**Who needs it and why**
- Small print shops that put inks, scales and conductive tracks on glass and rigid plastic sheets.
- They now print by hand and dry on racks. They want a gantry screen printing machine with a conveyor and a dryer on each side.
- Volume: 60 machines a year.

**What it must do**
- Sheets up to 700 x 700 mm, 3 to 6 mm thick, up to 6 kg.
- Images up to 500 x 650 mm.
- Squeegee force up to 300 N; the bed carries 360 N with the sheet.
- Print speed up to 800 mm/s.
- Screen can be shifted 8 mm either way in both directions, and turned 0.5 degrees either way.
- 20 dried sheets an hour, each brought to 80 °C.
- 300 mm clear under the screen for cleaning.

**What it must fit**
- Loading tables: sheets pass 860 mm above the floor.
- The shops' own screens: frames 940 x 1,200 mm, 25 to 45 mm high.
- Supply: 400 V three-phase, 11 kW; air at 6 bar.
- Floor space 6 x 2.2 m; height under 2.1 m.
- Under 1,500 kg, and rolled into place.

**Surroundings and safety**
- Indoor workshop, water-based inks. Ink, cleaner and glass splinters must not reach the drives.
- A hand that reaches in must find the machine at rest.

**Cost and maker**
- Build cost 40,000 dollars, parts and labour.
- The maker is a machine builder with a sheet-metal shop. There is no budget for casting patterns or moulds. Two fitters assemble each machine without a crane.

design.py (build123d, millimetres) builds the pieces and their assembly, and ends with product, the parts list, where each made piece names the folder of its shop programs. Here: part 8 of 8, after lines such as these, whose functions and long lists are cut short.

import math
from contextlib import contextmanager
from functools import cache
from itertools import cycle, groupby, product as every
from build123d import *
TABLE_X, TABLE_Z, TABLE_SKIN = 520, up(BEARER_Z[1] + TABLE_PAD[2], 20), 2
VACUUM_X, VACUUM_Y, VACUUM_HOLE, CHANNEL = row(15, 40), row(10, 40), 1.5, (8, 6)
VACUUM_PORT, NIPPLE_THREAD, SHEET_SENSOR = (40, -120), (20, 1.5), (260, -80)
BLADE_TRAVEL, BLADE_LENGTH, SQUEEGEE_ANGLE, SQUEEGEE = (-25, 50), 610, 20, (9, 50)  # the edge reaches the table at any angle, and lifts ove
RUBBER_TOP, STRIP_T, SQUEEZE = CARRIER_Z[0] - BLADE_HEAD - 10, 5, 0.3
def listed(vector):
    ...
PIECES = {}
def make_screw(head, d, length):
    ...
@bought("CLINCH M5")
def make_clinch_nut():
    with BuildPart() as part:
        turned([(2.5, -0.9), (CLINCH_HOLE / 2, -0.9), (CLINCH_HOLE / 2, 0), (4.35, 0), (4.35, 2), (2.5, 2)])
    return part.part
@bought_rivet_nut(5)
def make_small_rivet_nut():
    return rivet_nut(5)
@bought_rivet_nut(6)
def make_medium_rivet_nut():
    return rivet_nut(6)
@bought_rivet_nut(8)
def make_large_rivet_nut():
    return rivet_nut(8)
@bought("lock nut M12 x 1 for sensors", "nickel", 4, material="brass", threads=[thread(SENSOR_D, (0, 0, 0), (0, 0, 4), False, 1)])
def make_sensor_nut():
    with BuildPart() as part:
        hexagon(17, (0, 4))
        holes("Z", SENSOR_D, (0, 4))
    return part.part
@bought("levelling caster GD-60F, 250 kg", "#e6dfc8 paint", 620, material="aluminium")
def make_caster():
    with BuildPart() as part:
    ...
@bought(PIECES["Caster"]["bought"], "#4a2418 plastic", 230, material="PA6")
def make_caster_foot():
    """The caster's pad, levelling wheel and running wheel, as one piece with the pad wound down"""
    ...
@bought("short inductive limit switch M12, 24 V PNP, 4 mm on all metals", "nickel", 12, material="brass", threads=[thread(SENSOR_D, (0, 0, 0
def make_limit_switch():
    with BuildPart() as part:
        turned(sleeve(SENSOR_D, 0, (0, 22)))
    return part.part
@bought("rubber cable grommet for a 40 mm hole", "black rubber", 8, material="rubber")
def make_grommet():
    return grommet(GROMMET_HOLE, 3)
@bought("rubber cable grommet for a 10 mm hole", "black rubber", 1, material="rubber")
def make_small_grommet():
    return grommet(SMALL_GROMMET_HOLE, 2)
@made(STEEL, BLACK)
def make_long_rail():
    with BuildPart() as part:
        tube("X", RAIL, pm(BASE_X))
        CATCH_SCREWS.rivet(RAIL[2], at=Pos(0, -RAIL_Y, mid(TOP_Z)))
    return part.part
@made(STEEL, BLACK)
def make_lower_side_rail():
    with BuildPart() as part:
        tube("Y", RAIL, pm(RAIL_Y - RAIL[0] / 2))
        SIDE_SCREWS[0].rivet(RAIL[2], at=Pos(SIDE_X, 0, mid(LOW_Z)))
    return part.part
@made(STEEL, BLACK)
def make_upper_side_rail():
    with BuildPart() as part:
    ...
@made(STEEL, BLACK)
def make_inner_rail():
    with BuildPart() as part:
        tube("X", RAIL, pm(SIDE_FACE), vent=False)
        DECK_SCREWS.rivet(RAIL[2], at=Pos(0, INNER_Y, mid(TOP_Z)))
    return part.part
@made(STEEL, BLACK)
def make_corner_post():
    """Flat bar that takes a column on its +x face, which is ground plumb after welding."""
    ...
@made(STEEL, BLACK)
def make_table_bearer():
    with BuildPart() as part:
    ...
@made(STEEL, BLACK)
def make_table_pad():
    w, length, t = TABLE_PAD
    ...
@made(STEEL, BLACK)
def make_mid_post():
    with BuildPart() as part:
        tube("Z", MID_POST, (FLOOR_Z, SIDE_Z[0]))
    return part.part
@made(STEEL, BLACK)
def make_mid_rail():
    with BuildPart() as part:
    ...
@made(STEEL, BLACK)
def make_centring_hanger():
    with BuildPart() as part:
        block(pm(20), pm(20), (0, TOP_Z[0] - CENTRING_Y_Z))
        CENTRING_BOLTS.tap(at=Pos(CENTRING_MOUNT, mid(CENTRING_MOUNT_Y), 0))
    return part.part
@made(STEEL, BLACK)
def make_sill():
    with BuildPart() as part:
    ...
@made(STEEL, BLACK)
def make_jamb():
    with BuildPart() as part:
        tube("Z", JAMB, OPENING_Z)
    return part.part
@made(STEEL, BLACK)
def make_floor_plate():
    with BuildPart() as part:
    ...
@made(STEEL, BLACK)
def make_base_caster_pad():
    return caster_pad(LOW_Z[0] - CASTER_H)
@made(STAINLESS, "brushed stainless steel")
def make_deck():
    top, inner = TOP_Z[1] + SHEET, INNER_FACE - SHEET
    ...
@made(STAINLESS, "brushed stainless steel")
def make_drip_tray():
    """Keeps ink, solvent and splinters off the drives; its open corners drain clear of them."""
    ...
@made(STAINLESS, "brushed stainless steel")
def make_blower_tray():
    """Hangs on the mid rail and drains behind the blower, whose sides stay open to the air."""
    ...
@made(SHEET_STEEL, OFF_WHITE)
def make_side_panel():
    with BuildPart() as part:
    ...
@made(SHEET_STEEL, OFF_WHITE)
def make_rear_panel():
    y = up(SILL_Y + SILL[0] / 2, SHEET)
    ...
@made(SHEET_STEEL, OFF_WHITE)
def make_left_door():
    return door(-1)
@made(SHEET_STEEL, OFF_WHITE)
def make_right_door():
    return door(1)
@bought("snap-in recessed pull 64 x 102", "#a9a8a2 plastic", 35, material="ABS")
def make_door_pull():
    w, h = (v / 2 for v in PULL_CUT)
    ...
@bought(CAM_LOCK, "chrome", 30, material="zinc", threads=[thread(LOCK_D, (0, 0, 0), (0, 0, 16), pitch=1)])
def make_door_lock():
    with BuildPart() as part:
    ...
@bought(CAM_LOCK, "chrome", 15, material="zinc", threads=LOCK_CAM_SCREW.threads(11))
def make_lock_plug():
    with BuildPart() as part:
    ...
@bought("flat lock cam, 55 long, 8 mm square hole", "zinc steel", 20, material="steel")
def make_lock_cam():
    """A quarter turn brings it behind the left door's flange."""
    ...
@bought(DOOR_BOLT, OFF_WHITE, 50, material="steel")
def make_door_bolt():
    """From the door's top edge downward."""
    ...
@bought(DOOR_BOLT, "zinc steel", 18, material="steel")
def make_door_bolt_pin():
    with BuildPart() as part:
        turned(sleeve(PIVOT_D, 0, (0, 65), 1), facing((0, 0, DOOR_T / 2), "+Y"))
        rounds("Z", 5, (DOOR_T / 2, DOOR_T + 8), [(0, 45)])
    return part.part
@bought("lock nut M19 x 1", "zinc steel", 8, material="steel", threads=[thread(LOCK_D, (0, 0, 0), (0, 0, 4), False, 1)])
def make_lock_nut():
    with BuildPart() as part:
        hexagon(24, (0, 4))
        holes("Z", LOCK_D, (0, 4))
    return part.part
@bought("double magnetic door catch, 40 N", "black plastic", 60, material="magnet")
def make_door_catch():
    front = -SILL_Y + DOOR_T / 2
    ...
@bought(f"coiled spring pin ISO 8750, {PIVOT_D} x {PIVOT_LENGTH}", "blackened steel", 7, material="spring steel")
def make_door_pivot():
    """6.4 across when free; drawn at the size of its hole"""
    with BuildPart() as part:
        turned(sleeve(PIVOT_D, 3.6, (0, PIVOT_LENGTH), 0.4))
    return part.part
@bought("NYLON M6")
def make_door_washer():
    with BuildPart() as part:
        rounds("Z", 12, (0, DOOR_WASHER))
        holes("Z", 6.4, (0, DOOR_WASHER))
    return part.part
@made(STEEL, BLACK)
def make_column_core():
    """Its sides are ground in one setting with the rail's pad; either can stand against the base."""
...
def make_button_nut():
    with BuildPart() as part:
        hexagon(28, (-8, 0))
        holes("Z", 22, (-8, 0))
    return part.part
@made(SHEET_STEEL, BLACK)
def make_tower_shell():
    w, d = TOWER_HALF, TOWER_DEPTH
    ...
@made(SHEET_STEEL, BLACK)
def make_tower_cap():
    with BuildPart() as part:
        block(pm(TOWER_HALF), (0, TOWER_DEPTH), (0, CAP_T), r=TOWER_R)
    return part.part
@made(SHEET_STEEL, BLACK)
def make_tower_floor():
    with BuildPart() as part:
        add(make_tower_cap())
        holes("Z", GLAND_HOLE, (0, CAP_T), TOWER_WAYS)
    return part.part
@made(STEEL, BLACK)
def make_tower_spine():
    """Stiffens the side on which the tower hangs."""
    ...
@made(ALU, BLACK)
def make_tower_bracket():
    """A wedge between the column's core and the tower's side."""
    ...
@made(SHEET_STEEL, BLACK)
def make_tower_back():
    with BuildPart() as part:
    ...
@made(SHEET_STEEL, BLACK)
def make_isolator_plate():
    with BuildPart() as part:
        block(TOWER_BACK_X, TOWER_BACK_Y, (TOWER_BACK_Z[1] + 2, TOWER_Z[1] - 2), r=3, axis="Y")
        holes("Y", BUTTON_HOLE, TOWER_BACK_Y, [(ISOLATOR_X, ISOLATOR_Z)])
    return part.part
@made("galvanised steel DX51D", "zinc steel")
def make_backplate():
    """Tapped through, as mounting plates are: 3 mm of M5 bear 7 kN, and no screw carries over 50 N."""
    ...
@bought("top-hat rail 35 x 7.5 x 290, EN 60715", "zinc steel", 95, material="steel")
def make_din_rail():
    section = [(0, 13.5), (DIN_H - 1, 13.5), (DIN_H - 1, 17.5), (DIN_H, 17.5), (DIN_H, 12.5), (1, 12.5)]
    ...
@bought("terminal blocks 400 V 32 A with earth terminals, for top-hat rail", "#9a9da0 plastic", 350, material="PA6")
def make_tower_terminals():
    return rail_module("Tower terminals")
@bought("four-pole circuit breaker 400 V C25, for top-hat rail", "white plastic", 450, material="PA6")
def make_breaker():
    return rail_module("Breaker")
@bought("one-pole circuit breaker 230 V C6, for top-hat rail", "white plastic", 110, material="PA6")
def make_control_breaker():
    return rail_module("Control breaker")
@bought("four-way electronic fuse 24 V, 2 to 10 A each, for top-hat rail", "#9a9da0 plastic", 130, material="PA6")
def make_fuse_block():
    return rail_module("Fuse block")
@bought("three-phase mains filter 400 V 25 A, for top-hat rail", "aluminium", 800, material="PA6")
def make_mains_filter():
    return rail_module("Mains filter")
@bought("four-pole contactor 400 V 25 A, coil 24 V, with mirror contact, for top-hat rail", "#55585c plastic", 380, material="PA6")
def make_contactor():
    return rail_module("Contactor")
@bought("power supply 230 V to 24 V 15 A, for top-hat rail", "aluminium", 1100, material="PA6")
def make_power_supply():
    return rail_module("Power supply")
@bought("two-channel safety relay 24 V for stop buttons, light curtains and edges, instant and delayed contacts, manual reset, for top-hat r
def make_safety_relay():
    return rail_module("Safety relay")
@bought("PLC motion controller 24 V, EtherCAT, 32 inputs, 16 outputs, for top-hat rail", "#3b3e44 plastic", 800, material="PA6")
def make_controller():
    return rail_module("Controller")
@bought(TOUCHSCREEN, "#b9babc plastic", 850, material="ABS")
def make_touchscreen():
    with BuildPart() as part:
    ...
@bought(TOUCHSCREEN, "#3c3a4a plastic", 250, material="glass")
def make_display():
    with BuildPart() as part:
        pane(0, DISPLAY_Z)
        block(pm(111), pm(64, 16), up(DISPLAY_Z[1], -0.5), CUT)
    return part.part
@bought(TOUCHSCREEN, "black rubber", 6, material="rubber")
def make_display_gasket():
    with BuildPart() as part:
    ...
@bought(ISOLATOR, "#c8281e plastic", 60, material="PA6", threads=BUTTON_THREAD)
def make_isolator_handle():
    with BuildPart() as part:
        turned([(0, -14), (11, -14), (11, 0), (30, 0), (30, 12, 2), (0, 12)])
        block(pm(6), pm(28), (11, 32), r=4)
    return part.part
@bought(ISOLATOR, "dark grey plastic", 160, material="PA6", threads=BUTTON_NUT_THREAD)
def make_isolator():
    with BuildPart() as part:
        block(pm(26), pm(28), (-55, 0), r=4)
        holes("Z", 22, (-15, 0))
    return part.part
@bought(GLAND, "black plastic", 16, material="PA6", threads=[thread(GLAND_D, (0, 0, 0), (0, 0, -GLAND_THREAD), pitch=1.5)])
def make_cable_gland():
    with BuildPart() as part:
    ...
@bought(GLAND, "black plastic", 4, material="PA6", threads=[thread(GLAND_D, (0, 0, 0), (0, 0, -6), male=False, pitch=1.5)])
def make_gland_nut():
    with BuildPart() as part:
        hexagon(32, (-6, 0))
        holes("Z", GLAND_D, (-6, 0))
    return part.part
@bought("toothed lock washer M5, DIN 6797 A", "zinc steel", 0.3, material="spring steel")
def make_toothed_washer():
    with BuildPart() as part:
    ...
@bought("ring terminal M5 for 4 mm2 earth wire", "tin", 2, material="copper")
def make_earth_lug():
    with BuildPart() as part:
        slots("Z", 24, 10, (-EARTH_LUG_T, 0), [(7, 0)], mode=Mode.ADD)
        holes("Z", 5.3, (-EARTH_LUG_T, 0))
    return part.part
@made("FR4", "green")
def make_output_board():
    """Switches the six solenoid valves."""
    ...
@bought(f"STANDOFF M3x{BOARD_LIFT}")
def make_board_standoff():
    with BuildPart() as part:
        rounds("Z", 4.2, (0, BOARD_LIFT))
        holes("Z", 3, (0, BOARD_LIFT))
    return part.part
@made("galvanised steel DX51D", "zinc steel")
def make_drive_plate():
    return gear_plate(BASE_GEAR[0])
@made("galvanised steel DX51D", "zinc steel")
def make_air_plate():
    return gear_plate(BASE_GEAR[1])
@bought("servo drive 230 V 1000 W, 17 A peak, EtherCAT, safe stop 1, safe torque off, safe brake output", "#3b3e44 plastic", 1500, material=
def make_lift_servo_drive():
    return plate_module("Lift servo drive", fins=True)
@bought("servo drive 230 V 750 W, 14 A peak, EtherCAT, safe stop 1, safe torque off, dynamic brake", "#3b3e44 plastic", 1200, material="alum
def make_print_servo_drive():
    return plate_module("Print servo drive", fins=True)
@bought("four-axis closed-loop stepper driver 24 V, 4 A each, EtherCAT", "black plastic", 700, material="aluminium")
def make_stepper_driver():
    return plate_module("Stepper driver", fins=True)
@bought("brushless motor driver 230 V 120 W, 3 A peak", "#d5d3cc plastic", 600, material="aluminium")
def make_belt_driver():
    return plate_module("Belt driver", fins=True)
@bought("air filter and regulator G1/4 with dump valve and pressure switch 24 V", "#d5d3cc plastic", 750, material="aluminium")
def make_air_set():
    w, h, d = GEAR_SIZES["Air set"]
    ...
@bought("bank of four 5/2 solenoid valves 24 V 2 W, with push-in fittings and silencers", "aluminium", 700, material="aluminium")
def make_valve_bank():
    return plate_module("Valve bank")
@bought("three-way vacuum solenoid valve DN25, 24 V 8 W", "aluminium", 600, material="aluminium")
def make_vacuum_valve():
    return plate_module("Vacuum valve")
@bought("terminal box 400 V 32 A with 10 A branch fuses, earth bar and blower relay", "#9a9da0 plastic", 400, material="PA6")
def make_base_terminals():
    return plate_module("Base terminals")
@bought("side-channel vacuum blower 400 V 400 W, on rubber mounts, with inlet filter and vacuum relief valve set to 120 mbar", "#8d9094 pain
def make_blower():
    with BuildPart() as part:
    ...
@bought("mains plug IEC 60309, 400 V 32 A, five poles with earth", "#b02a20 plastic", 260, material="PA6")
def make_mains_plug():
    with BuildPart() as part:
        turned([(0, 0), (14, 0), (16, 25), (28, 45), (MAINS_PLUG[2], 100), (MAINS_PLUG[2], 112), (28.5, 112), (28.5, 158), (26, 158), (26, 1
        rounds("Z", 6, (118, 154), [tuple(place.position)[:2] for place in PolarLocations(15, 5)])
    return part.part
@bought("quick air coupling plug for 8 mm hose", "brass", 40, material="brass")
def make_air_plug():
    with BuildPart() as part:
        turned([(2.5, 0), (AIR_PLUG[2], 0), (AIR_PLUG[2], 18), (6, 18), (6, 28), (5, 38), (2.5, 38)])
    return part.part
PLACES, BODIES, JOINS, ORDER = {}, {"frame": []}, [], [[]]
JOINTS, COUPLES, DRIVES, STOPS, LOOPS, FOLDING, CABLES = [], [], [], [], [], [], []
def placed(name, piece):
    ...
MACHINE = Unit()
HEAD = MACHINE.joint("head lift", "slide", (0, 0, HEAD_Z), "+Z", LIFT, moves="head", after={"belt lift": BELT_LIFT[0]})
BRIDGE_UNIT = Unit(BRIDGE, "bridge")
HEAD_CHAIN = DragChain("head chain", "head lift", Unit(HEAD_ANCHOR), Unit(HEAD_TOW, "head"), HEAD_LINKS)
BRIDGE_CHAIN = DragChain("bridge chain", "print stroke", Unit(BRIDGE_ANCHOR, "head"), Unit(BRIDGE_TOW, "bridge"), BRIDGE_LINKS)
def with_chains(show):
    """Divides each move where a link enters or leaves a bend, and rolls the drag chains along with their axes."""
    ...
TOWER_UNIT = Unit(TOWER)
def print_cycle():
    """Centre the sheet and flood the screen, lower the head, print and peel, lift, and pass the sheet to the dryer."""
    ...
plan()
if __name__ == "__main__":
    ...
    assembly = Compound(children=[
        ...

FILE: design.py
        *placed("Cap screw M8x20", make_screw("Cap", 8, 20)),  # Cap screw M8x20
        *placed("Cap screw M8x25", make_screw("Cap", 8, 25)),  # Cap screw M8x25
        *placed("Cap screw M8x30", make_screw("Cap", 8, 30)),  # Cap screw M8x30
        *placed("Countersunk screw M3x10", make_screw("Countersunk", 3, 10)),  # Countersunk screw M3x10
        *placed("Set screw M6x6", make_screw("Set", 6, 6)),  # Set screw M6x6
        *placed("Set screw M6x8", make_screw("Set", 6, 8)),  # Set screw M6x8
        *placed("Set screw M6x10", make_screw("Set", 6, 10)),  # Set screw M6x10
    ])

    product = {
        "name": "Four-post gantry screen printer with conveyors and dryers",
        "yearly": 60,

        "pieces": PIECES,
        "bodies": BODIES,
        "joins": JOINS,
        "joints": JOINTS,
        "stops": STOPS,
        "loops": LOOPS,
        "couples": COUPLES,
        "slings": FOLDING,  # the four cloth bellows, which fold and never come taut
        "bends": [["Screen mesh-1", "Squeegee-1"], ["Screen mesh-1", "Flood blade-1"]],
        "drives": DRIVES,
        "tools": [{"on": "Squeegee-1", "at": listed((PLACES["Squeegee"][0] * Pos(0, 0, RUBBER_TOP - SQUEEGEE[1])).position), "payload_kg": 2}],
        # Supply rails
        #   400 V three-phase, 25 A, 20 A on the fullest phase: plug, isolator, breaker, filter, two contactors in series, tower terminals,
        #     trunk, all in 4 mm2 (12 and 14 mm), to the base terminals, which fuse each branch at 10 A
        #   230 V, phase to neutral: one five-core loop from the base terminals; lift drive 7 A on L1, print drive 5 A on L2, belt drivers 3 A on L3
        #   24 V, 15 A: control breaker (ahead of the contactors), power supply, fuse block, to controller, touchscreen and safety relay, 2 A,
        #     and through both contactors' fourth poles to the stepper driver, the output board and the lift brake, 10 A
        #   Earth: studs on the tower's backplate and back, the base's floor, and each dryer's stand, lid and control box; motors by their cables
        #   Air, 6 bar: plug, air set, valve bank. Vacuum: blower, vacuum valve, 26 mm hose, table
        # Load                          driver or input                  cable
        #   lift servo and brake        lift drive, safe brake output    8 mm, 4 x 1.5 + 2 x 0.5
        #   lift encoder                lift servo drive                 8 mm, screened pairs
        #   print servo, its encoder    print servo drive                7 mm each, screened, continuous-flex for 7.5 d, through both drag chains
        #   peel motors, encoders       stepper driver 1, 2              5 mm hybrid, through the head's chain
        #   peel home switches          stepper driver, by the motors    3 mm
        #   centring motors, encoders   stepper driver 3, 4              6 mm hybrid
        #   table and conveyor motors   belt drivers 1 to 3              7 and 10 mm, with the Hall leads
        #   conveyor end sensors        belt drivers' stop inputs        4 mm, then in the 10 mm motor cable
        #   valves, air dump valve      board J3 to J8                   4 mm, signal trunk, 5 mm
        #   lift limits, sheet sensor,
        #   reed and pressure switches  controller inputs                4 and 5 mm, signal trunk
        #   status lamp, blower relay   controller outputs               5 and 8 mm
        #   dryers, 400 V 6 A each      heater relay                     12 mm, 5 x 1.5 + 6 x 0.5; one tube on each phase. Each holds its tunnel at
        #                                                                the set heat, belts running or not, and the sheet dwells there
        #   dryer fans, probes          heater relay                     5 mm; the probe's cut-out drops the relay's contactor at 150 C
        #   three stop buttons          safety relay, two channels       5 mm, in series; both servos brake to rest (safe stop 1), and after 0.2 s
        #                                                                both contactors drop, which cuts all motors and the dryers, dumps the
        #                                                                air and cuts the brake's coil; the white button resets
        #   light curtains, two edges   safety relay                     4 mm, signal trunk; safe stop 1, then the lift drive cuts the brake's
        #                                                                coil and both drives their torque, all without the controller
        #   white and mushroom buttons  controller inputs                5 mm; start, and stop at the cycle's end
        "cables": CABLES,
        "order": ORDER[0],
        "tolerances": {"together": [["Corner post", "Column core"]]},
        "show": with_chains(print_cycle()),
        "spec": {
            "grams": 1170000,
            "volts": 400,
            "watts": 11000,
            "flows": [{"of": "air", "bar": 0.12, "in": [VACUUM_X[0], VACUUM_Y[-1], TABLE_Z[1] - 1], "out": [*VACUUM_PORT, TABLE_Z[0] - 33], "bore": VACUUM_HOLE}],  # suction, at the farthest hole
            "hot": {f"Heater tube-{k + 1}": 500 for k in range(len(PLACES["Heater tube"]))},
            "loads": [{"on": "Squeegee holder-1", "newtons": 300, "way": [0, 0, 1]}, {"on": "Table skin-1", "newtons": 360, "way": [0, 0, -1]}],
        },
    }
